Hello,

We make drive components for machine builders. We need an AC servo motor for feed axes, to go with our own 400 V class amplifier. Our customers bolt it to a machine, where it turns a ball screw or a belt pulley. We plan for 20,000 a year.

The rating is 1.5 kW at 2000 rpm: 7.16 N m without a break, 21.5 N m at peak and up to 3000 rpm, in air of up to 40 °C. The amplifier runs on 380 to 480 V and gives at most 5 A continuously and 15 A at peak. Loads reach 240 kg cm² at the shaft, and for stable control the rotor needs at least a fifteenth of that. The motor must report its absolute position in 262,144 steps a turn, and keep count of turns while the machine is off. The amplifier supplies 5 V and a 3.6 V battery line for this.

Belts pull with up to 980 N across the shaft's tip, together with 490 N along the shaft, either way. With both loads at 2000 rpm the bearings should last 18,000 hours.

It has to fit what our customers already have: a 130 mm square mounting face, a 110 h7 pilot 3 mm high, and four M8 screws on a 145 mm circle. The shaft end is 55 mm long, 50 mm of it at 24 h6, with an 8 mm key and an M8 thread in its tip. Our cables end in a four-pole MS plug, size 18-10, and a ten-pole CM10 plug. Both come from above.

There is room for 180 mm behind the mounting face and 125 mm above the shaft's axis, without the plugs. Fitters lift it by hand, so keep it under 9.5 kg. Coolant splashes it: we need IP67, except along the shaft, where the machine keeps it dry.

Our plants cast, extrude, forge, press, mould, machine, cut gears, weld, paint, wind coils and build electronics. The usual trade suppliers cover the rest.

Regards

The designer's answer:

## What the axis asks of the motor

- **Torque.** 1500 W at 2000 rpm (209 rad/s) is 7.16 N m. The peak of 21.5 N m brings the heaviest load to 2000 rpm in about 0.25 s.
- **Inertia.** 240 / 15 gives a rotor of at least 16 kg cm².
- **Belt pull.** The bearings' middles lie 13.5 and 109 mm behind the mounting face. The front one carries 980 × 164 / 95.5 = 1.68 kN, the rear one 0.70 kN.
- **Position.** On a track of 17 mm radius one step is 2π × 17 / 262,144 = 0.41 µm. This governs the whole rear end.

## Choices that fix the layout

The drive is direct, with magnets on the rotor.

| Choice | Taken | Alternative at the brief's limits | Why it loses |
|---|---|---|---|
| Rotor | 70 mm core, 66 mm long | 56 mm core; the same torque needs 103 mm | About 200 mm behind the face; inertia falls to about 12 kg cm² |
| Winding | 12 teeth, one coil each | Coils that span a pole, their ends crossing | Roughly 25 mm of overhang an end, not 12.5: about 187 mm long |
| Housing | Extruded frame between two cast brackets | One cast cup | 1° of draft over 85 mm leaves 1.5 mm of uneven metal to bore away |
| Front bearing | 6306 | 6206, same bore | About 8,000 h |
| Encoder disc | On a spindle of its own | On the motor's shaft | 10 µm of bearing slack would be 25 steps |

## Torque from 66 mm of iron

The bore is 79 mm and the banded rotor 77.6 mm, which leaves 0.7 mm of air. Rated torque needs a shear of 7.16 / (2 × π/4 × 0.079² × 0.066) = 11 kPa at the bore, moderate for a closed motor without a fan.

Each tooth carries 240 turns of 0.4 mm wire. A phase's four coils lie in parallel, so 4.1 A gives each 1.03 A, or 8.2 A/mm². I estimate 7.2 N m at 4.1 A and 21.6 N m at 12.8 A, after losses. About 145 W of loss should bring the winding to 120 to 135 °C, within class F.

Eight poles and twelve teeth cog 24 times a turn, every 15°. Two rows of magnets set 7.5° apart oppose each other's cogging. The poles lie 3.75° off the keyway, so turning the second pack over gives the stagger with a single lamination.

The core has ½ × 1.54 kg × (35² + 16²) mm² = 11.4 kg cm². Magnets add about 4, end rings 1.5, shaft and the rest 1.5: about 18 in all. At 3000 rpm each 18 g magnet pulls outward with about 65 N, held by glue and a glass band. On 840 mm² of glue that is 0.08 MPa; epoxy bears some 10.

## Keeping 480 V off the iron

A 0.5 mm liner stands 3 mm out of the stack at each end, and its lips line the slot's mouth. A wedge shuts the slot, and its fin parts the two phases. The coils' 24 ends are wrapped round pins that come through a ring board. The board's four inner layers are the three phases and the star point, so no leads need sorting by hand.

## Holding the stator in a hot aluminium frame

Aluminium grows away from steel. The stack is 0.2 mm larger than the 118 mm bore and loses 0.00135 mm of that a kelvin, so 0.07 mm is left at 115 °C. A key clocks the stack.

Shrinking widens the frame's front seat by 0.02 mm and its rear spigot by 0.12 mm. Both are cut smaller by that growth, at 115.98 and 120.86 mm.

## Shaft and bearings under belt pull

The shaft is weakest in the 23.39 mm grinding relief, 50 mm from the tip: 980 N × 50 mm gives 39 MPa in bending, low for C45: three times that for the notch is 117 MPa, against about 250 in reversed bending.

The cover clamps the front bearing's outer ring, so thrust goes into the front bracket both ways. With 490 N of thrust and 90 N of preload its equivalent load is about 2.05 kN. A rating of 28 kN gives (28 / 2.05)³ × 10⁶ / (60 × 2000) ≈ 21,000 h. The rear 6204 slides against a wave washer as the frame grows. An O-ring keeps its outer ring from creeping.

## Reading 0.41 µm behind a machine's motor

The spindle runs in two preloaded 688 bearings. An Oldham slider drives it: its slots nip the tangs by 0.03 mm, so there is no backlash when new, and it lets the shaft float. The grip left after heat and wear needs an endurance run. A turned land on the encoder base sets the 0.4 mm between reticle and disc. A sensor over a magnet in the spindle's end counts turns, on battery power when the 5 V is off. That sensor, the controller and the regulators aren't in the model yet and must be added to its boards. The finished encoder is run against a master, and its corrections stay in its memory.

## Pieces at 20,000 motors a year

| Pieces | Material | Process | What it asks of the shape |
|---|---|---|---|
| Frame | 6063-T6 | Extruded, sawn, bored, painted | One section throughout |
| Brackets, terminal box, encoder base | A380 | Die-cast, machined, painted | Draft, even walls, 0.5 mm stock on turned faces |
| Bearing cover | A380 | Die-cast, turned | Pockets between the screws |
| Stator and rotor laminations, 132 each | M400-50A | Progressive dies | 0.5 mm sheet |
| Slot liners | PPSU | Extruded profile, cut | Constant section |
| Slot wedges | PPS-GF40 | Extruded profile, cut | Constant section |
| Tooth insulators | PPS-GF40 | Moulded | Parted at the underside |
| Shaft | C45 | Turned, milled, ground | Steps fall from one collar |
| Balance rings | 304 | Stamped, bored | Flat |
| Coupling slider | PEEK, entered as PPSU in the program | Moulded, slots milled | Parted through its web |
| Encoder spindle | 303 | Turned, ground | Made from bar |
| Optics holder | PBT-GF30 | Moulded | Parted at its foot |
| Encoder cap | PBT-GF30 V0 | Moulded | One slide for the receptacle |
| Circuit boards | FR4 | Etched, soldered | Ring board has six layers |
| Labels | PET | Die-cut | Flat film |

Magnets, bearings, seals, optics, receptacles, plugs and fasteners are bought.

## Wires that let the covers come off

Three phase leads of 0.75 mm² run from the power receptacle through the terminal box to a keyed plug on the ring board. Earth has its own lead to a bare, spot-faced seat. Slack lets the box stand 30 mm off while the plug goes in. Six encoder wires have a similar loop, good for 50 mm. Neither harness needs soldering during service.

## Building it, and opening it again

1. Weld the stack, fit liners and insulators, wind, push in the wedges, solder the ring board and varnish.
2. Shrink the frame on.
3. Build the rotor. Press it into the front bracket, whose bearing is already clamped.
4. Guide the rotor in from the front, then bolt on the rear bracket.
5. Plug in power, screw down earth and close the box.
6. Couple the finished encoder, plug it in, store its offset to the poles and fit the cap.

The encoder comes off as a unit. A new one needs its offset stored again.

## Check against the brief

| Target | Verdict |
|---|---|
| 7.16 and 21.5 N m, 3000 rpm, 40 °C air | To be tested; estimated 7.2 and 21.6 N m |
| 5 A and 15 A | To be tested; estimated 4.1 and 12.8 A |
| 380 to 480 V | To be tested for insulation; the voltage needed at 3000 rpm must still be worked out against 380 V |
| Rotor at least 16 kg cm² | Met, about 18 |
| 262,144 steps, turns kept | Steps met by the 18-bit chip; accuracy and the turn count on battery to be tested |
| 18,000 h with both shaft loads | Met by calculation for fatigue, 21,000 h at the front; the rear lasts longer. Grease life in the motor's heat isn't shown: its grade must be chosen and its hours worked out |
| Mounting face, shaft end, plugs | Met: 130 mm square, pilot 109.98 × 3 mm, four 9 mm holes on 145 mm; shaft 23.99 mm for 50 of its 55 mm, less a 1.2 mm grinding relief at the shoulder, 8 mm key, M8; 18-10 and CM10 receptacles face up |
| 180 mm behind the face | Met, 162.5 mm |
| 125 mm above the axis | Met, 111 mm |
| 9.5 kg | Met, 8.3 kg |
| IP67 except along the shaft | To be tested; eight O-rings close the joints |

Trade-offs I accept, and points that stay open:

- Needle winding in a one-piece ring fills only 49% of the coil's section with copper.
- Seats cut before shrinking end up slightly oval. This stays open until measured: if it uses up the spigots' 0.02 mm of play, the frame's seats must be turned after shrinking.
- The winding has no thermometer, so the amplifier must guard it by current. Please confirm that yours does; otherwise a sensor must go into the winding.
- The encoder's main board may run at 86 to 95 °C. Its chips need 125 °C grades. Its JST GH plug is listed only to 85 °C, so before release a keyed six-pin plug and socket listed to at least 105 °C must take its place and be tested there. The model still has the JST GH plug.
- There is no lip seal on the shaft. The machine has to keep that end dry.

design.py (build123d, millimetres) builds the pieces and their assembly, and ends with product, the parts list, where each made piece names the folder of its shop programs. Its other words: bodies: what moves as one, the first standing still; joins: how the copies of a body hold; joints: a tree, each at 0 in the pose drawn; cables: drawn only; order: each copy with the way it comes from, and how far; show: about six seconds of the product at work; stands: false if it is held, hung or bolted down; mounted: what a wall, door or bench holds; part_of: the larger machine; in_place: wound, tied or threaded where it sits; yearly: how many are made in a year; spec: the ratings, loads, sizes and flows of such a product; drives: what moves each axis; tools: tool points with their payload. Part 1 of 3:

FILE: design.py
"""AC servo motor, 1.5 kW at 2000 rpm, 400 V class, 130 mm flange, keyed shaft, absolute encoder.

The long pieces are built in the motor's frame: z runs along the axis from the flange face to the rear, y is up.
"""

import math

from build123d import *


# Stations behind the flange face
FLANGE_T = 12
FRAME_FRONT = 15.5
FRAME_REAR = 96.3
BRACKET_REAR = 124.3
BASE_SEAT = 125
BASE_STEP = 129
BASE_REAR = 131
CAP_SHOULDER = 137.5
CAP_END = 162.5

STOCK = 0.5  # left on the machined faces of die castings
DRAFT = 1  # outside faces
CORE_DRAFT = 2  # inside faces and bosses
LEAD_IN = 0.5  # chamfer of seats and spigots
SLIP = 0.04  # play of small slip fits
SPIGOT_PLAY = 0.02  # H7/j6: the spigots centre both brackets as the bolts draw them home
CLEARANCE = {2.5: 2.9, 3: 3.4, 4: 4.5, 5: 5.5}
PITCH = {2.5: 0.45, 3: 0.5, 4: 0.7, 5: 0.8, 6: 1, 8: 1.25}
DRILL_POINT = 140
CORD, GROOVE_W, GROOVE_DEPTH = 1.5, 2, 1.15  # O-rings and their face grooves
DOWEL_D, DOWEL_L, DOWEL_HOLE = 3, 8, 3.1

# Mounting face: 130 flange, pilot 110 h7, four M8 clearance holes on a 145 circle
FLANGE = 130
FLANGE_CORNERS = 165
MOUNT_CIRCLE, MOUNT_D, MOUNT_CHAMFER = 145, 9, 0.2  # the edge is only broken: the head of an ISO 4762 M8 bears round it
PILOT_D, PILOT_H = 109.98, 3
FIXTURE_AT, FIXTURE_THREAD, FIXTURE_DEPTH = (59.5, -37), 6, 6.5  # two blind threads that hold the bracket on the painting and assembly fixtures
NOTCH_W, NOTCH_DEPTH = 13, 7.5
EAR_BLEND = 1.2
EAR_SLOT_W = 3
EAR_SLOTS = [((59.5, 44.5), (49.5, 42), 6), ((44.5, 59.5), (42, 49.5), 6), ((21, 60.5), (27, 59), 7.5), ((60.5, 20), (60, 23), 7.5)]  # their ends, and depth

# Body
BODY_HALF = 64.5
CROWN_FLAT, CROWN_EDGE = 13, 62.7
RELIEF_X, RELIEF_Y, RELIEF_R = 42, 41.5, 13
EDGE_R = 1
TOP_GROOVES = [(9.3, 2.6, 1.2), (14.8, 3, 2.8), (20.5, 3, 4.5), (26.5, 3.6, 6.5)]  # middle, width, depth; the same underneath
SIDE_GROOVE = (25.5, 8, 5)
BOLT_AT, BOLT = (59.5, 33.5), 5
FRONT_BOLT_L, REAR_BOLT_L, BOLT_DEPTH = 20, 40, 14
DOWEL_AT = (-61.7, -18.8)
FRONT_SPIGOT_D, FRONT_SPIGOT_L = 116, 2.5  # on the front bracket
REAR_SPIGOT_D, REAR_SPIGOT_L = 121, 4  # on the frame, outside the stator, so that no height of stack can hold the rear bracket off
FRONT_GROWTH, REAR_GROWTH = 0.02, 0.12  # the frame's front seat and rear spigot widen so much when it is shrunk on
JOINT_SEAL = 121

# Stator: 12 teeth
TEETH = 12
SHEET, SHEETS = 0.5, 132  # with their coating; the die counts the sheets to a height, which holds within one sheet
STACK_FRONT = 29.5
STACK_REAR = STACK_FRONT + SHEET * SHEETS
STATOR_D, STATOR_BORE = 118, 79
SHRINK_FIT = 0.2  # the frame loses 0.00135 of it a kelvin: 0.07 is left at 115 C, which holds 700 N m
STATOR_KEY, STATOR_KEYWAY = (3, 0.5), (3.6, 0.75)  # width, and height over the frame's bore; they clock the stator
TOOTH_W, SHOE_BACK, SHOE_FLAT, YOKE, SLOT_MOUTH = 10, 41, 7.6, 52.5, 3
PEG_AT, PEG_HOLE = 54.1, 1.8
WELD_GROOVE_D, WELD_GROOVES = 3, 6
LINER_T, LINER_BEND, LINER_LIP = 0.5, 0.3, 39.7  # its lips line the slot's mouth, in to that radius: 4 from wire to iron, round the wedge
LINER_OVER = 3  # it stands out of the stack, so that the way from wire to iron is over 3
LINER_L = SHEET * SHEETS + 2 * LINER_OVER
WEDGE_W, WEDGE_PLAY, WEDGE_NECK, WEDGE_FIN, WEDGE_TIP = 5.2, 0.1, 44.6, 1.2, 53.3  # the head shuts the slot, and the fin parts its two phases
TURNS, COIL_BEND, COIL_CORNER, NEEDLE_LANE = 240, 1.5, 1.8, 2  # copper fills 49% of a coil's section
COIL_SPAN = (SHOE_BACK + LINER_T, YOKE - LINER_T)
SADDLE_H, SADDLE_ROOT, INSULATOR_PLAY = LINER_OVER + COIL_BEND, 0.8, 0.1
CHEEK_H, CHEEK_IN, CHEEK_OUT = 12.5, (39.6, SHOE_BACK - INSULATOR_PLAY, 16), (YOKE + INSULATOR_PLAY, 55.6, 24)  # cheeks: from, to, width
COIL_PIN_Y, COIL_PIN_D, COIL_PIN_L, COIL_PIN_SUNK = 9.5, 1, 9.5, 3  # the winder wraps each end of a coil round a pin
COIL_PIN_FIT = 0.01  # all that the filled resin bears; the pin's knurled foot holds it
COIL_PIN_SEAT, CHEEK_CREST = 9, 14  # the pins stand on two shoulders of the outer cheek, beside a crest that carries the board

# Connection board and the plug of the power leads
RING_BOARD_Z = STACK_REAR + CHEEK_H
RING_BOARD_D, RING_BOARD_BORE, RING_BOARD_HOLE = 114, 59, 1.3
MOTOR_SOCKET_AT, MOTOR_SOCKET, MOTOR_SOCKET_BACK = (-13.5, 31.5), (18.5, 15.5, 8), 2  # its middle pin, its size, and how far it reaches behind the pins
MOTOR_PITCH, MOTOR_PIN, MOTOR_PIN_HOLE, MOTOR_BLADE, MOTOR_CONTACT = 5.7, 1, 1.6, 11.5, 2.4
MOTOR_PLUG, MOTOR_PLUG_AT = (16.3, 17, 4.6), (5.5, 4.5)  # its size; its nose from the pins, and its middle over the board

# Rotor: 8 poles in two staggered rows
POLES, STAGGER = 8, 7.5
CORE_D, CORE_BORE, CORE_FIT = 70, 32, 0.04
RIB_W, RIB_H = 1.5, 0.8
MAGNET_T, MAGNET_EDGE, MAGNET_ARC, MAGNET_GAP = 3.5, 1.2, 42, 0.2
BAND_T = 0.3
VENT_CIRCLE, VENT_D = 50, 4
RING_D, RING_T, RING_CIRCLE, RING_HOLE, RING_HOLES = CORE_D + 2 * MAGNET_T, 3, 60, 5, 12
RING_BORE = CORE_BORE  # tight on a hot shaft, and within the yield of stainless steel
PACK_ALLOWANCE = 2  # the core's seat runs on behind the rear ring, for a high pack
CORE_KEY, CORE_KEYWAY, HUB_KEYWAY = (10, 8, 63), 5, 3.3  # DIN 6885 A

# Shaft end 24 h6 x 55 with a DIN 6885 keyway
SHAFT_D, SHAFT_OUT, SHAFT_USABLE = 23.99, 55, 50
KEY, KEYWAY, KEY_FROM_TIP = (8, 7, 36), 4, 5
KEY_FIT = 0.03  # both keyways are P9
END_THREAD, END_DEPTH = 8, 20
SEAL_LAND_D, COLLAR_D, REAR_STEP_D, STUB_D = 29.8, 38, 26, 14
RELIEF_W, RELIEF_DEPTH, JOURNAL_FIT = 1.2, 0.3, 0.01

# Bearings (bore, outside, width, inner ring's outside), circlips and wave washers
FRONT_BEARING, FRONT_BEARING_Z = (30, 72, 19, 44.6), 4  # 21,000 h at 2000 rpm with both rated shaft loads at once
REAR_BEARING, REAR_BEARING_Z = (20, 47, 14, 28.6), 102
SPINDLE_BEARING, SPINDLE_BEARING_Z = (8, 16, 5, 10.6), 127.9
SEAT_PLAY = 0.01
SHAFT_CLIP = dict(groove=28.6, slot=1.6, t=1.5, lug=5, b=3.5, hole=2, wide=4, gap=4.2)  # DIN 471
SPINDLE_CLIP = dict(groove=7.6, slot=0.9, t=0.8, lug=3.2, b=1.5, hole=1.2, wide=2.4, gap=1.8)  # DIN 471
SPINDLE_SPACER = (10, 8.05, 0.5)  # it keeps the circlip's lugs off the outer ring
CREEP_SEAL, CREEP_SEAL_Z, CREEP_SEAL_DEPTH = 47, 105, 1.25  # an O-ring keeps the sliding rear ring from creeping round
REAR_WAVE = (46.6, 39.2, 0.6, 2.2)  # outside, inside, sheet, working height; 3.9 when free
REAR_SHIM = (46.8, 37, 0.5)  # DIN 988, between the wave washer and the aluminium
SPINDLE_WAVE = (15.6, 12.8, 0.2, 0.9)  # 1.9 when free

# Inside of the front bracket, and the cover that clamps the bearing in it
FRONT_ROOM_D, FRONT_WEB_Z, FRONT_TROUGH_D, FRONT_TROUGH_Z, FRONT_RIB_Z, FRONT_BOSS_Z, BOSS_D = 112.6, 9.2, 99.5, 3, 14, 15.5, 8
FRONT_BAY_D, FRONT_LUG_W = 118.4, 20  # four bays core the wall out, and leave the spigot as four lugs
FRONT_HUB_D, FRONT_NOSE_D, FRONT_HUB_END, SHOULDER_D = 81, 77.4, 25.5, 64
FRONT_POCKET, FRONT_POCKET_Z = [(61.2, 31.5, 1.5), (60.8, 39.5, 1.5), (51, 39.5, 1.2), (56, 31.5, 1.5)], 4
FRONT_PINS, FRONT_PIN_D, FRONT_PIN_Z = [(53.3, -38), (57, -31.5)], 3, 7  # they core the corners where a thread leaves no room for a pocket
COVER_D, COVER_PLAY, COVER_FACE, COVER_BACK, COVER_RELIEF = 92, 0.5, -2.5, 5, 0.7
COVER_NIP = 0.2  # the cover stands so far off its seat, and bears on the outer ring alone
COVER_SEAT = COVER_BACK + COVER_NIP
SHAFT_OPENING_D = 45
COVER_CIRCLE, COVER_SCREW, COVER_SCREW_L, COVER_SCREW_Z, COVER_NOTCH = 83, 4, 10, 1.5, 8.5
POCKET_IN, POCKET_OUT, POCKET_RIB, POCKET_DEPTH = 27, 40, 5, 3.8

# Rear bracket
REAR_WALL_Z, HUB_D, HUB_FRONT, RIB_T, RIB_Z, RIB_ANGLE = 119.8, 55, 101, 3, 115, 70
CORNER_POCKET = [(62.3, 17.5, 1.2), (61, 39.7, 1.2), (50.2, 39.7, 1.2)]
PAD_POCKET = [(-30.3, 62.5, 1.2), (-39.7, 60, 1.2), (-39.7, 50.2, 1.2), (-30.3, 55.3, 1.2)]
BOLT_FLOOR = 7  # solid under the heads of the bolts
PAD_TOP = 68
BASE_PAD, BASE_PAD_BLEND = 0.5, 1  # the encoder's eight-sided pad stands so far out round the base
BASE_SPIGOT_D, BASE_BOSS_Z = 40, 113.5
TIP_HOLE, TIP_ROOM = 4.5, 1.5  # blind holes in that pad clear the tips of the cap's and the boards' screws
WINDOW_X, WINDOW_Z, WINDOW_FLOOR = (-27.5, 7.5), (102.7, 119.5), 48  # the power plug's way through the pad
LEDGE_X, EARTH_Y, EARTH_SEAT_D = -2.5, 65.5, 10  # a ledge in the window, spot-faced and bare, is the earth's seat
EARTH_AT, EARTH_TURN, EARTH_SCREW, EARTH_SCREW_L = (2, 114.2), 15, 4, 8

# Terminal box and power receptacle (MS3102A18-10P, thread 1 1/8-18 UNEF)
BOX_X, BOX_Z = -13, 101.8
BOX_W, BOX_FOOT_L, BOX_FOOT_H, BOX_STEP_H, BOX_BLEND = 58, 25.5, 7.5, 12, 3
TOWER, TOWER_H = 36, 22
BOX_SCREW, BOX_SCREW_L, BOX_SCREW_X, BOX_SCREW_Z = 3, 12, 25.5, (102.3, 120.8)
WELL_D, WELL_FLOOR, POWER_SEAL = 27.3, 3, 30
BOX_SEAL, BOX_WALL, BOX_PIN_D, BOX_PIN_H = (44.4, 21.2, 4), 3.5, 4.2, 13.6  # the seal's middle line: length, width, radius
POWER_FLANGE, POWER_FLANGE_T, POWER_HOLES, POWER_H = 35, 3, 27, 21
POWER_THREAD_D, POWER_PITCH, POWER_BORE = 28.58, 25.4 / 18, 24
POWER_PINS, POWER_PIN_D, POWER_PIN_TOP = 6.4, 2.4, 18.5
POWER_BACK_D, POWER_BACK, POWER_CUP, POWER_SCREW_L = 26, 4, 9, 8

# Encoder outside
OCTAGON, OCTAGON_FLAT, BASE_FOOT = 83, 55, 0.3  # the base's foot stands so far out, up to its step
BASE_SCREW_AT, BASE_SCREW, BASE_SCREW_L = (35, 28.5), 4, 14
CAP_SCREW_AT, CAP_SCREW, CAP_SCREW_L = (26.5, 36.5), 4, 14
CAP_D, CAP_EDGE_R, CAP_ROOT_R, CAP_FLANGE_R, CAP_NOTCH_D = 78.4, 3.5, 0.6, 0.5, 9
CAP_BORE, CAP_WALL = 74.4, 2.5
CAP_POCKET, CAP_PIN_AT, CAP_POCKET_DEPTH = [(40, 10.5, 0.7), (40, 21.8, 0.7), (34.2, 21.8, 0.7)], (28.2, 31.2), 4
FLAT_Y, FLAT_W, FLAT_BLEND = 41.3, 24.5, 2
RECESS, RECESS_AT, RECESS_DEPTH = 4, (8.5, 30.5), 2.5
SIGNAL_Z, SIGNAL_FLANGE, SIGNAL_FLANGE_T, SIGNAL_HOLES, SIGNAL_H = 149.3, 22.5, 1.8, 17.5, 9.6  # CM10-R10P
SIGNAL_D, SIGNAL_CAM_D, SIGNAL_BORE, SIGNAL_PITCH = 14.6, 16.2, 12.4, 2.2
SIGNAL_BACK_D, SIGNAL_BACK, SIGNAL_TAIL, SIGNAL_CORD = 12, 5, 7.5, 1
INSERT_D, INSERT_L, SIGNAL_SCREW, SIGNAL_SCREW_L = 3.5, 3, 2.5, 6

# Encoder inside
BASE_FRONT, BASE_RECESS_Z, BASE_FLOOR, BASE_HUB_D, BASE_HUB_END, BASE_RIM_H = 121.3, 125, 129, 22, 140.3, 2.5
BASE_SEAL, CAP_SEAL = 62, 74
LAND_D, LAND_BORE, LAND_H = 62, 43, 0.5  # a turned land on the base's floor carries the optics holder, and so sets the reticle's gap
BASE_DOWEL_AT, BASE_DOWEL_OUT = (-23.8, 0), 2  # it clocks the base on the bracket, and the optics holder on the base
REGISTER_Z = 135.8  # the hub is turned down to here, and centres the optics holder
TANG_T, TANG_L, STUB_END = 3, 2.4, 118.7
SLIDER_D, SLIDER_L, SLIDER_SLOT, SLIDER_LEAD = 14, 6.4, 2.5, 0.3
SLIDER_PLAY, SLIDER_GRIP = 0.4, 0.03  # room at each end for the shaft's end float; the slots nip the tangs, so there is no backlash
SPINDLE_FRONT = STUB_END + SLIDER_L + 2 * SLIDER_PLAY
SPINDLE_SHOULDER = SPINDLE_BEARING_Z + 2 * SPINDLE_BEARING[2] + SPINDLE_WAVE[3]
SPINDLE_FLANGE_D, SPINDLE_FLANGE_Z, SPINDLE_END = 18, 140.8, 144.2
DISC_D, DISC_BORE, DISC_T, DISC_Z, TRACK_R = 42, 10, 1, 143, 17  # its pattern faces the detector
DISC_PLAY = 0.1  # within it the track is centred on the journal to 0.002, under a microscope, before the bond is cured
TURN_MAGNET = (6, 2)
HOLDER_D, HOLDER_WALL, HOLDER_FLOOR_Z, HOOD_D, HOOD_Z = 49.4, 2, 136.5, 8.4, 141.5
BOARD_PEG_R, BOARD_PEG_ANGLES, BOARD_PEG_D, BOARD_PEG_H, BOARD_PEG_POST = 24.5, (210, 330), 2, 1.4, 3  # they set the detector over the track
# the LED's 0.05 emitter lies in the lens's focus, so the beam spreads 0.25 degrees each way: 0.004 of blur across the gap, on lines 0.104 apart
LENS_D, LENS_T, LENS_R, LENS_BACK_FOCUS, LENS_Z = 6, 2.5, 4.8, 4.6, 139.7
LED_D, LED_H, LED_FLANGE, LED_DIE, LED_PITCH = 4.7, 2.7, (5.4, 0.2), 1.2, 2.5  # TO-46
LED_Z = LENS_Z - LENS_BACK_FOCUS - LED_DIE
CHIP, RETICLE = (5, 4.4, 1.1), (4, 4, 0.5)  # the reticle's pattern faces the disc, 0.4 away
POST_R, POST_D, POST_ANGLES, BOARD_SCREW, BOARD_SCREW_L = 27, 6, (30, 150, 270), 2.5, 30
BOARD_D, BOARD_FLAT, BOARD_T, BOARD_HOLE, BOARD_PEG_HOLE, SPACER_L = 62, 25, 1.6, 2.7, 2.05, 5
DETECTOR_Z = 146
MAIN_Z = DETECTOR_Z + BOARD_T + SPACER_L
HEADER_Y, HEADER_PITCH, HEADER_HOLE = -15, 2, 0.8
SOCKET_Y, SOCKET, SOCKET_PITCH, HARNESS_NOTCH = 9, (10.8, 4.1, 4.2), 1.25, (14, 16)
LED_PADS, LED_WIRE_Z = (28, 1.8), 131.5

# Labels
LABEL_T = 0.1
NAMEPLATE, NAMEPLATE_Y, NAMEPLATE_Z = (27.5, 24.5), -2, 57
CAUTION, CAUTION_Y = (20.5, 17), 2

AXIS_HEIGHT = FLANGE / 2
LOW = (Align.CENTER, Align.CENTER, Align.MIN)
HIGH = (Align.CENTER, Align.CENTER, Align.MAX)


def polar(radius, angle):
    return radius * math.cos(math.radians(angle)), radius * math.sin(math.radians(angle))


def pinwheel(x, y):
    """Four places, each a quarter turn from the last."""
    return [(x, y), (-y, x), (-x, -y), (y, -x)]


def lean(length, angle=CORE_DRAFT):
    return length * math.tan(math.radians(angle))


def tap_drill(thread):
    return {2.5: 2.05, 8: 6.8}.get(thread, round(thread - PITCH[thread], 2))


def drill_depth(thread, depth):
    return depth + 2 * PITCH[thread]


BOLTS = pinwheel(*BOLT_AT)
MOUNTS = pinwheel(*polar(MOUNT_CIRCLE / 2, 45))
FIXTURES = pinwheel(*FIXTURE_AT)[::2]
COVER_SCREWS = pinwheel(*polar(COVER_CIRCLE / 2, 45))
BASE_SCREWS = pinwheel(*BASE_SCREW_AT)
CAP_SCREWS = pinwheel(*CAP_SCREW_AT)
POSTS = [polar(POST_R, angle) for angle in POST_ANGLES]
BOARD_PEGS = [polar(BOARD_PEG_R, angle) for angle in BOARD_PEG_ANGLES]
BOX_SCREWS = [(side * BOX_SCREW_X, BOX_Z - z) for side in (-1, 1) for z in BOX_SCREW_Z]
BOX_SEAL_Y = BOX_Z - sum(BOX_SCREW_Z) / 2
POWER_SCREWS = pinwheel(POWER_HOLES / 2, POWER_HOLES / 2)
SIGNAL_SCREWS = pinwheel(SIGNAL_HOLES / 2, SIGNAL_HOLES / 2)
SIGNAL_PINS = [((k - (count - 1) / 2) * SIGNAL_PITCH, row * SIGNAL_PITCH) for row, count in ((1, 3), (0, 4), (-1, 3)) for k in range(count)]
HEADER_PINS = [((k - 1.5) * HEADER_PITCH, HEADER_Y + side * HEADER_PITCH / 2) for k in range(4) for side in (-1, 1)]
TOOTH_ANGLES = [360 / TEETH * k for k in range(TEETH)]
COIL_PINS = [polar(math.hypot(PEG_AT, COIL_PIN_Y), angle + side * math.degrees(math.atan2(COIL_PIN_Y, PEG_AT))) for angle in TOOTH_ANGLES for side in (-1, 1)]
MOTOR_PINS = [(MOTOR_SOCKET_AT[0] + k * MOTOR_PITCH, MOTOR_SOCKET_AT[1]) for k in (-1, 0, 1)]
BOX_TAP_DEPTH, POWER_TAP_DEPTH, BASE_TAP_DEPTH, EARTH_TAP_DEPTH, COVER_TAP_DEPTH = 5.4, 5.8, 8, 6.5, 7.2


# Sketches and cutters that several pieces share


def outline(corners, plane=Plane.XY):
    """A face through corners (x, y), or (x, y, radius) where rounded."""
    with BuildSketch(plane) as face:
        with BuildLine():
            Polyline([corner[:2] for corner in corners], close=True)
        make_face()
        for x, y, *radius in corners:
            if radius:
                fillet(face.vertices().sort_by_distance((x, y, 0))[0], radius[0])
    return face.sketch


def section(corners):
    """Half the section of a round body, through corners (radius, z)."""
    return outline(corners, Plane.XZ)


def seal_groove(bore, z, way, x=0, y=0):
    """The groove for an O-ring of that bore in the face at z; way is 1 if it is sunk toward +z."""
    with BuildSketch(Plane.XY.offset(z)) as ring:
        with Locations((x, y)):
            Circle((bore + CORD + GROOVE_W) / 2)
            Circle((bore + CORD - GROOVE_W) / 2, mode=Mode.SUBTRACT)
    extrude(ring.sketch, amount=way * GROOVE_DEPTH, mode=Mode.SUBTRACT)


def corner_pockets(corners, z):
    """The same pocket on both sides of each of the four corners."""
    return [Rot(Z=90 * k) * outline([(x, side * y, r) for x, y, r in corners[::side]], Plane.XY.offset(z)) for k in range(4) for side in (1, -1)]


def sunk(corners, places, z, way, plane=Plane.XY, mode=Mode.SUBTRACT):
    """Cuts a round hole, or adds a peg, of that half section, its depth counted from z along way, at each place."""
    with BuildPart() as cutter:
        revolve(section([(r, z + way * depth) for r, depth in corners]), Axis.Z)
    add([plane.location * Pos(x, y) * cutter.part for x, y in places], mode=mode)


def blind_holes(d, depth, places, z, way, plane=Plane.XY):
    sunk([(0, 0), (d / 2, 0), (d / 2, depth), (0, depth + lean(d / 2, 90 - DRILL_POINT / 2))], places, z, way, plane)


def through_holes(d, places, z0, z1):
    sunk([(0, 0), (d / 2, 0), (d / 2, z1 - z0), (0, z1 - z0)], places, z0, 1)


def tapped_holes(thread, depth, places, z, way, plane=Plane.XY):
    blind_holes(tap_drill(thread), drill_depth(thread, depth), places, z, way, plane)
    sunk([(0, 0), (thread / 2, 0), (thread / 2, depth), (0, depth)], places, z, way, plane)


def bosses(d, places, root, tip, angle=CORE_DRAFT, mode=Mode.ADD):
    """Drafted round bosses or core pins, d across at the tip."""
    with BuildPart() as boss:
        revolve(section([(0, root), (d / 2 + lean(abs(tip - root), angle), root), (d / 2, tip), (0, tip)]), Axis.Z)
    add([Pos(x, y) * boss.part for x, y in places], mode=mode)


def body_outline(z):
    with BuildSketch(Plane.XY.offset(z)) as body:
        with BuildLine():
            Polyline((CROWN_EDGE, RELIEF_Y), (RELIEF_X, RELIEF_Y), (RELIEF_X, BODY_HALF), (0, BODY_HALF), (0, 0), (BODY_HALF, 0), (BODY_HALF, CROWN_FLAT))
            TangentArc((BODY_HALF, CROWN_FLAT), (CROWN_EDGE, RELIEF_Y), tangent=(0, 1))
        make_face()
        for x, y, radius in ((RELIEF_X, RELIEF_Y, RELIEF_R), (CROWN_EDGE, RELIEF_Y, EDGE_R), (RELIEF_X, BODY_HALF, EDGE_R)):
            fillet(body.vertices().sort_by_distance((x, y, 0))[0], radius)
        mirror(about=Plane.YZ)
        mirror(about=Plane.XZ)
    return body.sketch


def octagon(z, inset=0):
    a, b = OCTAGON / 2 - inset, OCTAGON_FLAT / 2 - inset / 2
    return outline([(x, y, 3) for pair in zip(pinwheel(a, b), pinwheel(b, a)) for x, y in pair], Plane.XY.offset(z))


def open_notches(width, places, z):
    """Round-ended notches, each running out through the nearest side."""
    with BuildSketch(Plane.XY.offset(z)) as notches:
        for x, y, angle in places:
            with Locations(Location((x, y, 0), angle)):
                Circle(width / 2)
                Rectangle(width, width, align=(Align.MIN, Align.CENTER))
    return notches.sketch


# Frame and castings


def frame_profile():
    with BuildSketch() as profile:
        add(body_outline(0))
        for middle, width, depth in TOP_GROOVES:
            with GridLocations(2 * middle, 2 * BODY_HALF, 2, 2):
                RectangleRounded(width, 2 * depth, 0.5, mode=Mode.SUBTRACT)
        middle, width, depth = SIDE_GROOVE
        with GridLocations(2 * BODY_HALF, 2 * middle, 2, 2):
            RectangleRounded(2 * depth, width, 0.8, mode=Mode.SUBTRACT)
    return profile.sketch


def spigot_profile(d, face, length):
    """From the tip of a spigot down to the joint face, and out across it; the length is negative toward the front."""
    r, tip = (d - SPIGOT_PLAY) / 2, face + length
    return [(r - LEAD_IN, tip), (r, tip - math.copysign(LEAD_IN, length)), (r, face), (FLANGE_CORNERS / 2 + 1, face)]


def turn_away(profile, z):
    """Removes all that lies between an outside profile and the plane at z."""
    revolve(section([*profile, (profile[-1][0], z), (profile[0][0], z)]), Axis.Z, mode=Mode.SUBTRACT)


def bore_out(profile):
    revolve(section([(0, profile[0][1]), *profile, (0, profile[-1][1])]), Axis.Z, mode=Mode.SUBTRACT)


FRAME_END = FRAME_REAR + REAR_SPIGOT_L
FRAME_SEAT_D, FRAME_SPIGOT_D = FRONT_SPIGOT_D - FRONT_GROWTH, REAR_SPIGOT_D - REAR_GROWTH
FRAME_SPIGOT = spigot_profile(FRAME_SPIGOT_D, FRAME_REAR, REAR_SPIGOT_L)
FRAME_BORE = [(FRAME_SEAT_D / 2 + LEAD_IN, FRAME_FRONT), (FRAME_SEAT_D / 2, FRAME_FRONT + LEAD_IN), (FRAME_SEAT_D / 2, STACK_FRONT),
              (STATOR_D / 2, STACK_FRONT), (STATOR_D / 2, FRAME_END - LEAD_IN), (STATOR_D / 2 + LEAD_IN, FRAME_END)]


def stator_key(width, height):
    """The key at the foot of the stator's rim, or its groove in the frame."""
    with BuildSketch() as key:
        with Locations((0, -STATOR_D / 2 - height)):
            RectangleRounded(width, width + 1, 0.4, align=(Align.CENTER, Align.MIN))
    return key.sketch


def make_frame():
    with BuildPart() as frame:
        extrude(Pos(Z=FRAME_FRONT) * frame_profile(), amount=FRAME_END - FRAME_FRONT)
        turn_away(FRAME_SPIGOT, FRAME_END + 1)
        bore_out(FRAME_BORE)
        extrude(stator_key(*STATOR_KEYWAY), amount=FRAME_END, mode=Mode.SUBTRACT)
        for z, way in ((FRAME_FRONT, 1), (FRAME_REAR, -1)):
            tapped_holes(BOLT, BOLT_DEPTH, BOLTS, z, way)
            blind_holes(DOWEL_D, DOWEL_L, [DOWEL_AT], z, way)
    return frame.part


def flange_notches(z):
    return open_notches(NOTCH_W, [(x, y, 90 * k) for k, (x, y) in enumerate(BOLTS)], z)


FRONT_BEARING_END = FRONT_BEARING_Z + FRONT_BEARING[2]
FRONT_SEAT_R, REAR_SEAT_R = (FRONT_BEARING[1] + SEAT_PLAY) / 2, (REAR_BEARING[1] + SEAT_PLAY) / 2


def ear_reliefs():
    """What is cut from the flange behind its four ears, and from its crowned sides."""
    back, far = FRAME_FRONT + STOCK, FLANGE_CORNERS / 2
    with BuildPart() as corner:
        extrude(outline([(RELIEF_X, RELIEF_Y, RELIEF_R), (far, RELIEF_Y), (far, far), (RELIEF_X, far)], Plane.XY.offset(back)), amount=FLANGE_T - back, taper=DRAFT)
        fillet(corner.faces().sort_by(Axis.Z)[0].edges(), EAR_BLEND)
        with BuildSketch(Plane.XY.offset(back)):
            with BuildLine():
                Polyline((CROWN_EDGE, RELIEF_Y), (CROWN_EDGE, RELIEF_Y + 3), (far - 3, RELIEF_Y + 3), (far - 3, CROWN_FLAT), (BODY_HALF, CROWN_FLAT))
                TangentArc((BODY_HALF, CROWN_FLAT), (CROWN_EDGE, RELIEF_Y), tangent=(0, 1))
            make_face()
        extrude(amount=FLANGE_T - back, taper=DRAFT)
        mirror(about=Plane.YZ)
        mirror(about=Plane.XZ)
    return corner.part


def front_room():
    """Half the section of the hollow round the front bracket's hub."""
    room, trough, hub, nose = FRONT_ROOM_D / 2, FRONT_TROUGH_D / 2, FRONT_HUB_D / 2, FRONT_NOSE_D / 2
    return [(nose, FRONT_HUB_END), (nose + 0.25, FRONT_BOSS_Z, 0.8), (hub, FRONT_BOSS_Z), (hub + 0.25, FRONT_WEB_Z, 1.5), (trough, FRONT_WEB_Z, 1.5), (trough + 0.3, FRONT_TROUGH_Z, 1.5),
            (room - 0.5, FRONT_TROUGH_Z, 1.5), (room, FRAME_FRONT + FRONT_SPIGOT_L), (room, FRONT_HUB_END)]


def front_bays():
    tail = FRAME_FRONT + FRONT_SPIGOT_L
    with BuildPart() as bays:
        with BuildSketch(Plane.XY.offset(tail)) as mouths:
            Circle(FRONT_BAY_D / 2)
            Circle(FRONT_TROUGH_D / 2 + 1, mode=Mode.SUBTRACT)
            Rectangle(FLANGE, FRONT_LUG_W, mode=Mode.SUBTRACT)
            Rectangle(FRONT_LUG_W, FLANGE, mode=Mode.SUBTRACT)
            fillet(mouths.vertices(), 1.5)
        extrude(amount=FRONT_TROUGH_Z - tail, taper=CORE_DRAFT)
        fillet(bays.edges().group_by(Axis.Z)[0], 0.8)
    return bays.part


def front_cores():
    """What the die's front half forms: the cover's recess and the bearing's bore, the notches, the ears' slots and holes, and the leads of the fixture's holes."""
    face, nose, recess, bore, opening = -STOCK, -PILOT_H - STOCK, COVER_D / 2 - STOCK, FRONT_SEAT_R - STOCK, SHOULDER_D / 2 - STOCK
    seat, shoulder = COVER_SEAT - STOCK, FRONT_BEARING_END - STOCK
    with BuildPart() as cores:
        revolve(section([(0, nose), (recess + 0.2, nose), (recess - 0.2, seat, 1), (bore + 0.3, seat), (bore - 0.3, shoulder, 0.8), (opening + 0.1, shoulder), (opening - 0.1, FRONT_HUB_END), (0, FRONT_HUB_END)]), Axis.Z)
        extrude(flange_notches(face), amount=NOTCH_DEPTH - face, taper=CORE_DRAFT)
        for start, end, depth in EAR_SLOTS:
            with BuildSketch(Plane.XY.offset(face)):
                with PolarLocations(0, 4):
                    SlotArc(Edge.make_line(start, end), EAR_SLOT_W)
            extrude(amount=depth - face, taper=CORE_DRAFT)
        bosses(MOUNT_D - 1.4, MOUNTS, face, FLANGE_T)
        bosses(tap_drill(FIXTURE_THREAD) - 1, FIXTURES, face, FIXTURE_DEPTH + 1)
    return cores.part


def cast_front_bracket():
    face, nose, back, tail = -STOCK, -PILOT_H - STOCK, FRAME_FRONT + STOCK, FRAME_FRONT + FRONT_SPIGOT_L
    flush = math.degrees(math.atan2(FLANGE / 2 - BODY_HALF, back - face))  # this draft brings the flange down to the frame
    with BuildPart() as casting:
        with BuildSketch(Plane.XY.offset(face)) as flange:
            Rectangle(FLANGE, FLANGE)
            Circle(FLANGE_CORNERS / 2, mode=Mode.INTERSECT)
            fillet(flange.vertices(), 2)
        extrude(amount=back - face, taper=flush)
        add(ear_reliefs(), mode=Mode.SUBTRACT)
        bosses(PILOT_D + 2 * STOCK - 0.2, [(0, 0)], face, nose)
        bosses(FRONT_SPIGOT_D + 2 * STOCK - 0.2, [(0, 0)], back, tail)
        bosses(FRONT_HUB_D, [(0, 0)], back, FRONT_HUB_END)
        revolve(section(front_room()), Axis.Z, mode=Mode.SUBTRACT)
        add(front_bays(), mode=Mode.SUBTRACT)
        with BuildSketch(Plane.XY.offset(FRONT_TROUGH_Z - 1)):
            with PolarLocations((FRONT_HUB_D + FRONT_BAY_D) / 4, 8):
                Rectangle((FRONT_BAY_D - FRONT_HUB_D) / 2 + 2, RIB_T + 0.8)
        extrude(amount=FRONT_RIB_Z - FRONT_TROUGH_Z + 1, taper=CORE_DRAFT)
        bosses(BOSS_D, COVER_SCREWS, FRONT_WEB_Z - 1, FRONT_BOSS_Z - 0.3)
        for pocket in corner_pockets(FRONT_POCKET, back)[3::4]:
            extrude(pocket, amount=back - FRONT_POCKET_Z, dir=(0, 0, -1), taper=CORE_DRAFT, mode=Mode.SUBTRACT)
        bosses(FRONT_PIN_D, [place for pin in FRONT_PINS for place in pinwheel(*pin)[::2]], back, FRONT_PIN_Z, mode=Mode.SUBTRACT)
        add(front_cores(), mode=Mode.SUBTRACT)
    return casting.part


FRONT_BRACKET_PILOT = [(PILOT_D / 2 - LEAD_IN, -PILOT_H), (PILOT_D / 2, LEAD_IN - PILOT_H), (PILOT_D / 2, 0), (FLANGE_CORNERS / 2 + 1, 0)]
FRONT_BRACKET_SPIGOT = spigot_profile(FRONT_SPIGOT_D, FRAME_FRONT, FRONT_SPIGOT_L)
# the cover's recess, the step for its O-ring, the bearing's seat and its shoulder
FRONT_BRACKET_BORE = [(COVER_D / 2 + LEAD_IN, -PILOT_H), (COVER_D / 2, LEAD_IN - PILOT_H), (COVER_D / 2, COVER_SEAT), (FRONT_SEAT_R + GROOVE_W, COVER_SEAT),
                      (FRONT_SEAT_R + GROOVE_W, COVER_BACK + GROOVE_DEPTH), (FRONT_SEAT_R + 0.3, COVER_BACK + GROOVE_DEPTH), (FRONT_SEAT_R, COVER_BACK + GROOVE_DEPTH + 0.3),
                      (FRONT_SEAT_R, FRONT_BEARING_END), (SHOULDER_D / 2, FRONT_BEARING_END), (SHOULDER_D / 2, FRONT_HUB_END + 1)]


def make_front_bracket():
    with BuildPart() as bracket:
        add(cast_front_bracket())
        turn_away([(0, -PILOT_H), *FRONT_BRACKET_PILOT], -PILOT_H - 2)
        turn_away(FRONT_BRACKET_SPIGOT, FRONT_HUB_END)
        bore_out(FRONT_BRACKET_BORE)
        seal_groove(JOINT_SEAL, FRAME_FRONT, -1)
        sunk([(0, 0), (MOUNT_D / 2 + MOUNT_CHAMFER, 0), (MOUNT_D / 2, MOUNT_CHAMFER), (MOUNT_D / 2, FLANGE_T), (0, FLANGE_T)], MOUNTS, FLANGE_T, -1)
        through_holes(CLEARANCE[BOLT], BOLTS, NOTCH_DEPTH, FRAME_FRONT)
        tapped_holes(COVER_SCREW, COVER_TAP_DEPTH, COVER_SCREWS, COVER_SEAT, 1)
        tapped_holes(FIXTURE_THREAD, FIXTURE_DEPTH, FIXTURES, 0, 1)
        blind_holes(DOWEL_HOLE, DOWEL_L / 2, [DOWEL_AT], FRAME_FRONT, -1)
    return bracket.part


def cover_pockets(z):
    """Eight pockets, two between each pair of screws."""
    half = 16
    corner = lambda r, side: (r, side * (lean(r, half) - POCKET_RIB / 2), 2)
    with BuildSketch(Plane.XY.offset(z)) as pockets:
        for angle in (90 * k + side * half for k in range(4) for side in (-1, 1)):
            add(outline([corner(POCKET_IN, -1), corner(POCKET_OUT, -1), corner(POCKET_OUT, 1), corner(POCKET_IN, 1)]), rotation=angle)
    return pockets.sketch


def cover_notches(z):
    return open_notches(COVER_NOTCH, [(x, y, 45 + 90 * k) for k, (x, y) in enumerate(COVER_SCREWS)], z)


COVER_R = (COVER_D - COVER_PLAY) / 2


def cast_bearing_cover():
    back, land, relief = COVER_BACK + STOCK, FRONT_BEARING_Z + STOCK, FRONT_BEARING_Z - COVER_RELIEF
    recess, opening = FRONT_SEAT_R - STOCK, SHAFT_OPENING_D / 2 - STOCK
    with BuildPart() as casting:
        revolve(section([(opening + 0.2, COVER_FACE), (COVER_R - 0.2, COVER_FACE), (COVER_R, back), (recess + 0.1, back), (recess - 0.1, land, 0.6),
                         (SHOULDER_D / 2, land), (SHOULDER_D / 2 - 1, relief, 1), (opening - 0.1, relief)]), Axis.Z)
        extrude(cover_pockets(COVER_FACE), amount=POCKET_DEPTH, taper=2 * CORE_DRAFT, mode=Mode.SUBTRACT)
        fillet(casting.edges().filter_by_position(Axis.Z, COVER_FACE + POCKET_DEPTH - 0.01, COVER_FACE + POCKET_DEPTH + 0.01), 0.8)
        extrude(cover_notches(COVER_FACE), amount=COVER_SCREW_Z - COVER_FACE, taper=2 * CORE_DRAFT, mode=Mode.SUBTRACT)
    return casting.part


# the recess that centres the cover on the outer ring, the land that clamps it, and the seat of the optional lip seal
COVER_BORE = [(FRONT_SEAT_R + SLIP + 0.3, COVER_BACK), (FRONT_SEAT_R + SLIP, COVER_BACK - 0.3), (FRONT_SEAT_R + SLIP, FRONT_BEARING_Z),
              (SHAFT_OPENING_D / 2, FRONT_BEARING_Z), (SHAFT_OPENING_D / 2, COVER_FACE - 1)]


def make_bearing_cover():
    with BuildPart() as cover:
        add(cast_bearing_cover())
        turn_away([(0, COVER_BACK), (COVER_D, COVER_BACK)], COVER_BACK + 2)
        bore_out(COVER_BORE)
        through_holes(CLEARANCE[COVER_SCREW], COVER_SCREWS, COVER_SCREW_Z, COVER_BACK)
    return cover.part


WAVE_SEAT_Z = REAR_BEARING_Z + REAR_BEARING[2] + REAR_WAVE[3] + REAR_SHIM[2]
# the step for the O-ring, and the register for the frame's spigot
REAR_REGISTER = [(REAR_SPIGOT_D / 2 + GROOVE_W, FRAME_REAR), (REAR_SPIGOT_D / 2 + GROOVE_W, FRAME_REAR + GROOVE_DEPTH), (REAR_SPIGOT_D / 2 + 0.3, FRAME_REAR + GROOVE_DEPTH),
                 (REAR_SPIGOT_D / 2, FRAME_REAR + GROOVE_DEPTH + 0.3), (REAR_SPIGOT_D / 2, FRAME_END + 0.4), (REAR_SPIGOT_D / 2 - 1, FRAME_END + 0.4)]
REAR_BRACKET_BORE = [(REAR_SEAT_R + LEAD_IN, HUB_FRONT), (REAR_SEAT_R, HUB_FRONT + LEAD_IN), (REAR_SEAT_R, WAVE_SEAT_Z), (BASE_SPIGOT_D / 2, WAVE_SEAT_Z), (BASE_SPIGOT_D / 2, BASE_SEAT + 1)]
CREEP_GROOVE = (2 * (REAR_SEAT_R + CREEP_SEAL_DEPTH), CREEP_SEAL_Z - GROOVE_W / 2, CREEP_SEAL_Z + GROOVE_W / 2)
PAD = Plane(origin=(BOX_X, PAD_TOP, BOX_Z), x_dir=(1, 0, 0), z_dir=(0, 1, 0))  # where the terminal box stands
PAD_CAST = PAD_TOP + 2 * STOCK
EARTH_SEAT = Plane(origin=(EARTH_AT[0], EARTH_Y, EARTH_AT[1]), x_dir=(-1, 0, 0), z_dir=(0, 1, 0))  # its x points into the window
REAR_ROOM_R = REAR_SPIGOT_D / 2 - STOCK


def rear_room():
    """Half the section of the hollow in the rear bracket, round its hub and through it."""
    hub, bore, pilot = HUB_D / 2, REAR_BEARING[1] / 2 - STOCK, BASE_SPIGOT_D / 2 - STOCK
    face, back = FRAME_REAR - STOCK, BASE_SEAT + STOCK
    return [(0, face), (REAR_ROOM_R, face), (REAR_ROOM_R - 0.7, REAR_WALL_Z, 1.5), (hub + 0.6, REAR_WALL_Z, 1.5), (hub, HUB_FRONT), (bore + 0.3, HUB_FRONT),
            (bore - 0.3, WAVE_SEAT_Z - STOCK, 0.4), (pilot + 0.2, WAVE_SEAT_Z - STOCK), (pilot - 0.2, back), (0, back)]


def rear_pockets():
    """They core the corners out from the joint face, every second one round a bolt; the one under the pad stops short of the window."""
    face = FRAME_REAR - STOCK
    pockets = corner_pockets(CORNER_POCKET, face)
    pockets[2] = outline(PAD_POCKET, Plane.XY.offset(face))
    with BuildPart() as cores:
        for pocket, floor in zip(pockets, (BRACKET_REAR - BOLT_FLOOR, REAR_WALL_Z + STOCK) * 4):
            extrude(pocket, amount=floor - face, dir=(0, 0, 1), taper=DRAFT)
    return cores.part


def pad_cores():
    """What the die's slide forms: the window with the earth's ledge, and a pilot for each of the box's screws."""
    x0, (z0, z1) = WINDOW_X[0], WINDOW_Z
    top = PAD.offset(PAD_CAST - PAD_TOP)
    with BuildPart() as cores:
        for x1, floor in ((WINDOW_X[1], EARTH_Y + STOCK), (LEDGE_X, WINDOW_FLOOR)):
            with BuildSketch(top):
                with Locations(((x0 + x1) / 2 - BOX_X, BOX_Z - (z0 + z1) / 2)):
                    RectangleRounded(x1 - x0, z1 - z0, 2)
            extrude(amount=floor - PAD_CAST, taper=CORE_DRAFT)
        with BuildSketch(top):
            with Locations(BOX_SCREWS):
                Circle(tap_drill(BOX_SCREW) / 2 + 0.1)
        extrude(amount=-BOX_TAP_DEPTH, taper=DRAFT)
    return cores.part


def cast_rear_bracket():
    face, room, hub = FRAME_REAR - STOCK, REAR_ROOM_R, HUB_D / 2
    pad_left, pad_right = BOX_X - BOX_W / 2, BOX_X + BOX_W / 2 + 0.4
    with BuildPart() as casting:
        with BuildSketch(Plane.XY.offset(face)):
            add(body_outline(0))
            add(outline([(pad_left, BODY_HALF - 5), (pad_right, BODY_HALF - 5), (pad_right, PAD_CAST), (pad_left, PAD_CAST)]))
        extrude(amount=BRACKET_REAR - face, taper=DRAFT)
        extrude(octagon(BRACKET_REAR, -BASE_PAD), amount=BASE_SEAT + STOCK - BRACKET_REAR, taper=CORE_DRAFT)
        fillet(casting.faces().filter_by(Axis.Z).sort_by(Axis.Z)[-2].inner_wires()[0].edges(), BASE_PAD_BLEND)
        revolve(section(rear_room()), Axis.Z, mode=Mode.SUBTRACT)
        add(rear_pockets(), mode=Mode.SUBTRACT)
        with BuildSketch(Plane.XY.offset(REAR_WALL_Z + 1)):  # ribs to the wall, from the hub and from the screw bosses
            for start, angle in ((hub, RIB_ANGLE), (math.hypot(*BASE_SCREW_AT), math.degrees(math.atan2(*BASE_SCREW_AT[::-1])))):
                with PolarLocations((start + room) / 2, 4, angle):
                    Rectangle(room - start + 3, RIB_T + 0.4)
        extrude(amount=RIB_Z - REAR_WALL_Z - 1, taper=CORE_DRAFT)
        bosses(BOSS_D, BASE_SCREWS, REAR_WALL_Z + 1, BASE_BOSS_Z)
        add(pad_cores(), mode=Mode.SUBTRACT)
    return casting.part


def make_rear_bracket():
    with BuildPart() as bracket:
        add(cast_rear_bracket())
        turn_away([(0, BASE_SEAT), (FLANGE, BASE_SEAT)], BASE_SEAT + 2)
        turn_away([(0, FRAME_REAR), (FLANGE, FRAME_REAR)], FRAME_REAR - 2)
        bore_out(REAR_REGISTER)
        bore_out(REAR_BRACKET_BORE)
        through_holes(CREEP_GROOVE[0], [(0, 0)], *CREEP_GROOVE[1:])
        with Locations(PAD):
            Box(2 * BOX_W, 2 * BOX_W, 2, align=LOW, mode=Mode.SUBTRACT)
        extrude(EARTH_SEAT * open_notches(EARTH_SEAT_D, [(0, 0, 0)], 0), amount=PAD_TOP - EARTH_Y, mode=Mode.SUBTRACT)
        through_holes(CLEARANCE[BOLT], BOLTS, FRAME_REAR, BRACKET_REAR)
        blind_holes(DOWEL_HOLE, DOWEL_L / 2, [DOWEL_AT], FRAME_REAR, 1)
        blind_holes(EARTH_SCREW, EARTH_TAP_DEPTH, [(0, 0)], 0, -1, EARTH_SEAT)
        tapped_holes(BASE_SCREW, BASE_TAP_DEPTH, BASE_SCREWS, BASE_SEAT, -1)
        blind_holes(DOWEL_HOLE, DOWEL_L / 2 - 1, [BASE_DOWEL_AT], BASE_SEAT, -1)
        blind_holes(TIP_HOLE, TIP_ROOM, CAP_SCREWS + POSTS, BASE_SEAT, -1)
        tapped_holes(BOX_SCREW, BOX_TAP_DEPTH, BOX_SCREWS, 0, -1, PAD)
    return bracket.part


def box_seal_line(offset, z):
    """The face inside the middle line of the terminal box's seal, offset outward."""
    length, width, radius = BOX_SEAL
    with BuildSketch(Plane.XY.offset(z)) as line:
        with Locations((0, BOX_SEAL_Y)):
            RectangleRounded(length + 2 * offset, width + 2 * offset, radius + offset)
    return line.sketch


def box_well():
    with BuildPart() as well:
        bosses(WELL_D, [(0, 0)], TOWER_H + STOCK, WELL_FLOOR, 1.5)
        fillet(well.edges().sort_by(Axis.Z)[0], 1)
    return well.part


def box_hollow():
    """What is cored from below: a low room under the feet, a higher one under the step, and a pin under each of the receptacle's screws."""
    with BuildPart() as hollow:
        extrude(box_seal_line(-1.7, -STOCK), amount=BOX_FOOT_H - BOX_WALL + STOCK, taper=CORE_DRAFT)
        with BuildSketch(Plane.XY.offset(-STOCK)):
            with Locations((0, BOX_SEAL_Y)):
                RectangleRounded(TOWER - BOX_WALL, BOX_SEAL[1] - 3.4, 2)
        extrude(amount=BOX_STEP_H - BOX_WALL + STOCK, taper=CORE_DRAFT)
        fillet(hollow.edges().group_by(Axis.Z)[-1], 0.8)
        bosses(BOX_PIN_D, POWER_SCREWS, -STOCK, BOX_PIN_H)
    return hollow.part


def cast_terminal_box():
    """Stands on z = 0 under the receptacle's middle; the feet lie to the rear, toward -y."""
    rear, half, top, under = BOX_Z - BRACKET_REAR, TOWER / 2, TOWER_H + STOCK, Plane.XY.offset(-STOCK)
    wall = lambda z: half - lean(z + STOCK, DRAFT)
    with BuildPart() as tower:
        extrude(outline([(-half, rear), (half, rear), (half, half, 2), (-half, half, 2)], under), amount=top + STOCK, taper=DRAFT)
        step = [(rear, BOX_STEP_H), (-wall(BOX_STEP_H), BOX_STEP_H, BOX_BLEND), (-wall(top), top), (rear, top)]
        extrude(outline(step, Plane.YZ), amount=TOWER, both=True, mode=Mode.SUBTRACT)
        fillet([edge for edge in tower.edges() if abs(edge.center().X) > half - 1 and edge.center().Y < 1 - half and BOX_STEP_H - 0.1 < edge.center().Z < top - 0.1], 1.2)
    with BuildPart() as casting:
        with BuildSketch(under):
            with Locations((0, rear + BOX_FOOT_L / 2)):
                RectangleRounded(BOX_W, BOX_FOOT_L, 1)
        extrude(amount=BOX_FOOT_H + BOX_BLEND + STOCK, taper=DRAFT)
        for side in (-1, 1):
            foot = [(side * BOX_W, BOX_FOOT_H), (side * wall(BOX_FOOT_H), BOX_FOOT_H, BOX_BLEND), (side * wall(top), top), (side * BOX_W, top)]
            extrude(outline(foot, Plane.XZ), amount=TOWER, both=True, mode=Mode.SUBTRACT)
        add(tower.part)
        add([box_well(), box_hollow()], mode=Mode.SUBTRACT)
    return casting.part

def make_terminal_box():
    with BuildPart() as box:
        add(cast_terminal_box())
        split(bisect_by=Plane.XY, keep=Keep.TOP)
        split(bisect_by=Plane.XY.offset(TOWER_H), keep=Keep.BOTTOM)
        extrude(box_seal_line(GROOVE_W / 2, 0) - box_seal_line(-GROOVE_W / 2, 0), amount=GROOVE_DEPTH, mode=Mode.SUBTRACT)
        seal_groove(POWER_SEAL, TOWER_H, -1)
        through_holes(CLEARANCE[BOX_SCREW], BOX_SCREWS, 0, BOX_FOOT_H + 1)
        tapped_holes(BOX_SCREW, POWER_TAP_DEPTH, POWER_SCREWS, TOWER_H, -1)
    return box.part


# Stator


def slot_corners():
    """Half a slot, beside the tooth that lies along x: from the slot's mouth round to its middle at the yoke."""
    half = 180 / TEETH
    flank = lambda x: lean(x, half) - SLOT_MOUTH / 2 / math.cos(math.radians(half))
    bore, tip, bend = STATOR_BORE / 2 - 3, STATOR_BORE / 2, LINER_BEND + LINER_T
    return [(bore, flank(bore)), (tip, flank(tip), 0.4), (SHOE_BACK, SHOE_FLAT, 0.4), (SHOE_BACK, TOOTH_W / 2, bend), (YOKE, TOOTH_W / 2, bend), (YOKE, lean(YOKE, half), bend)]


def across_slot(corners):
    """The corners, then their mirror images about the slot's middle; the last one lies on it."""
    mirrored = [(*polar(math.hypot(x, y), 360 / TEETH - math.degrees(math.atan2(y, x))), *rest) for x, y, *rest in corners[-2::-1]]
    return [*corners, *mirrored]


def stator_rim():
    with BuildSketch() as rim:
        Circle((STATOR_D + SHRINK_FIT) / 2)
        add(stator_key(*STATOR_KEY))
    return rim.sketch


def make_stator_lamination():
    with BuildPart() as lamination:
        with BuildSketch():
            add(stator_rim())
            Circle(STATOR_BORE / 2, mode=Mode.SUBTRACT)
            with PolarLocations(0, TEETH):
                add(outline(across_slot(slot_corners())), mode=Mode.SUBTRACT)
            with PolarLocations(PEG_AT, TEETH):
                Circle(PEG_HOLE / 2, mode=Mode.SUBTRACT)
            with PolarLocations(STATOR_D / 2, WELD_GROOVES):
                Circle(WELD_GROOVE_D / 2, mode=Mode.SUBTRACT)
        extrude(amount=SHEET)
    return lamination.part


def in_slot(radius, side):
    """The point that lies so far out along the slot's middle, and so far from it toward the tooth along x."""
    (x, y), (u, v) = polar(radius, 180 / TEETH), polar(side, 180 / TEETH - 90)
    return x + u, y + v


def beside_lane(x, side):
    """The y at which a line that runs so far beside the slot's middle crosses x."""
    return lean(x, 180 / TEETH) - side / math.cos(math.pi / TEETH)


def liner_corners(inset):
    """The line of a slot liner from lip to lip, inset from the iron."""
    x0, y0, x1, bend, side = SHOE_BACK + inset, TOOTH_W / 2 + inset, YOKE - inset, LINER_BEND + LINER_T - inset, NEEDLE_LANE / 2 + LINER_T - inset
    return across_slot([in_slot(LINER_LIP, side), (x0, beside_lane(x0, side), LINER_BEND + inset), (x0, y0, bend), (x1, y0, bend), (x1, beside_lane(x1, 0), bend)])


def make_slot_liner():
    with BuildPart() as liner:
        extrude(outline(liner_corners(0) + liner_corners(LINER_T)[::-1]), amount=LINER_L, dir=(0, 0, 1))
    return liner.part


def make_slot_wedge():
    """Its stem fills the needle's lane between the liner's lips, and its head catches behind them."""
    x, stem = COIL_SPAN[0], (NEEDLE_LANE - WEDGE_PLAY) / 2
    head = [in_slot(LINER_LIP, stem), (x, beside_lane(x, stem)), (x, beside_lane(x, WEDGE_W / 2)), in_slot(WEDGE_NECK, WEDGE_FIN / 2)]
    with BuildPart() as wedge:
        extrude(outline(across_slot([*head, in_slot(WEDGE_TIP - WEDGE_FIN, WEDGE_FIN / 2), (*in_slot(WEDGE_TIP, 0), 0.3)])), amount=LINER_L, dir=(0, 0, 1))
    return wedge.part


def make_tooth_insulator():
    """Lies on the end of the tooth along x, between the ends of two liners. Only those at the rear get pins."""
    half = TOOTH_W / 2 - INSULATOR_PLAY
    with BuildPart() as insulator:
        saddle = [(-half, 0), (half, 0), (half, SADDLE_H, COIL_BEND), (-half, SADDLE_H, COIL_BEND)]
        extrude(outline(saddle, Plane.YZ.offset(CHEEK_IN[1] - 0.5)), amount=CHEEK_OUT[0] - CHEEK_IN[1] + 1)
        for start, end, width in (CHEEK_IN, CHEEK_OUT):
            with BuildSketch():
                with Locations(((start + end) / 2, 0)):
                    RectangleRounded(end - start, width, 0.4)
            extrude(amount=CHEEK_H, taper=0.6)
        roots = insulator.edges().filter_by_position(Axis.Z, 0.05, SADDLE_H + 0.05).filter_by(lambda edge: edge.bounding_box().size.X < 0.1 and abs(edge.center().Y) < half + 0.1)
        fillet(roots, SADDLE_ROOT)
        for side in (-1, 1):
            shoulder = [(side * (CHEEK_CREST / 2 + 0.1), COIL_PIN_SEAT, 0.5), (side * CHEEK_OUT[2], COIL_PIN_SEAT), (side * CHEEK_OUT[2], CHEEK_H), (side * CHEEK_CREST / 2, CHEEK_H)]
            extrude(outline(shoulder, Plane.YZ.offset(PEG_AT)), amount=3, both=True, mode=Mode.SUBTRACT)
        bosses(COIL_PIN_D - COIL_PIN_FIT, [(PEG_AT, side * COIL_PIN_Y) for side in (-1, 1)], COIL_PIN_SEAT, COIL_PIN_SEAT - COIL_PIN_SUNK, 0, Mode.SUBTRACT)
        bosses(PEG_HOLE - 0.25, [(PEG_AT, 0)], 0, -2, DRAFT)
    return insulator.part


def coil_build(x):
    """How thick the winding lies at that distance from the axis."""
    return beside_lane(x, NEEDLE_LANE / 2) - TOOTH_W / 2 - LINER_T


def make_coil():
    """Round the tooth along x, its middle at z = 0."""
    width, length = TOOTH_W + 2 * LINER_T, SHEET * SHEETS + 2 * SADDLE_H
    with BuildPart() as coil:  # all the turns as one solid
        for x in COIL_SPAN:
            with BuildSketch(Plane.YZ.offset(x)):
                RectangleRounded(width + 2 * coil_build(x), length + 2 * coil_build(x), COIL_BEND + coil_build(x))
        loft(ruled=True)
        with BuildSketch(Plane.YZ):
            RectangleRounded(width, length, COIL_BEND)
        extrude(amount=YOKE, mode=Mode.SUBTRACT)
        chamfer(coil.faces().sort_by(Axis.X)[0].outer_wire().edges(), COIL_CORNER)
        inner, outer = coil.faces().filter_by(Axis.X).sort_by(Axis.X)
        chamfer(inner.inner_wires()[0].edges() + outer.edges(), LINER_BEND)
    return coil.part


def make_coil_pin():
    with BuildPart() as pin:
        Cylinder(COIL_PIN_D / 2, COIL_PIN_L, align=LOW)
        chamfer(pin.edges().filter_by(GeomType.CIRCLE), 0.3)
    return pin.part


def ring_board_outline():
    """With a notch in line with the stator's key."""
    with BuildSketch() as board:
        Circle(RING_BOARD_D / 2)
        Circle(RING_BOARD_BORE / 2, mode=Mode.SUBTRACT)
        with Locations((0, -RING_BOARD_D / 2)):
            Circle(STATOR_KEY[0] / 2, mode=Mode.SUBTRACT)
    return board.sketch


def make_connection_board():
    """Its four inner layers are the three phases and the star point. The coils' pins come through it, and are soldered in the open from the rear."""
    with BuildPart() as board:
        extrude(ring_board_outline(), amount=BOARD_T)
        through_holes(RING_BOARD_HOLE, COIL_PINS, 0, BOARD_T)
        through_holes(MOTOR_PIN_HOLE, MOTOR_PINS, 0, BOARD_T)
    return board.part


def motor_plug_body(play):
    """About the socket's middle pin, with its key on top."""
    (width, length, height), (nose, middle) = MOTOR_PLUG, MOTOR_PLUG_AT
    with BuildPart() as body:
        with Locations((0, nose + length / 2, middle)):
            Box(width + play, length, height + play)
            with Locations((MOTOR_PITCH / 2, 0, height / 2)):
                Box(1.5 + play, length, 1 + play)
    return body.part


def make_motor_socket_pin():
    """Up through the board, then toward +y into the plug."""
    half, foot, height = MOTOR_PIN / 2, -BOARD_T - 1.2, MOTOR_PLUG_AT[1]
    side = [(-half, foot), (half, foot), (half, height - half), (MOTOR_BLADE, height - half), (MOTOR_BLADE, height + half), (-half, height + half)]
    with BuildPart() as pin:
        extrude(outline(side, Plane.YZ), amount=half, both=True)
    return pin.part


def make_motor_socket():
    """Open toward +y, under the rear bracket's window."""
    pin = make_motor_socket_pin()
    with BuildPart() as socket:
        with Locations((0, MOTOR_SOCKET[1] / 2 - MOTOR_SOCKET_BACK)):
            Box(*MOTOR_SOCKET, align=LOW)
        add(motor_plug_body(0.1), mode=Mode.SUBTRACT)
        with GridLocations(MOTOR_PITCH, 0, 3, 1):
            add(pin, mode=Mode.SUBTRACT)
    return socket.part


def make_motor_plug():
    with BuildPart() as plug:
        add(motor_plug_body(0))
        chamfer(plug.faces().sort_by(Axis.Y)[0].edges().filter_by(lambda edge: edge.length > 2), 0.3)
        with Locations(Pos(Z=MOTOR_PLUG_AT[1])), GridLocations(MOTOR_PITCH, 0, 3, 1):
            Box(MOTOR_CONTACT, 4 * MOTOR_PLUG[1], MOTOR_CONTACT, mode=Mode.SUBTRACT)
    return plug.part
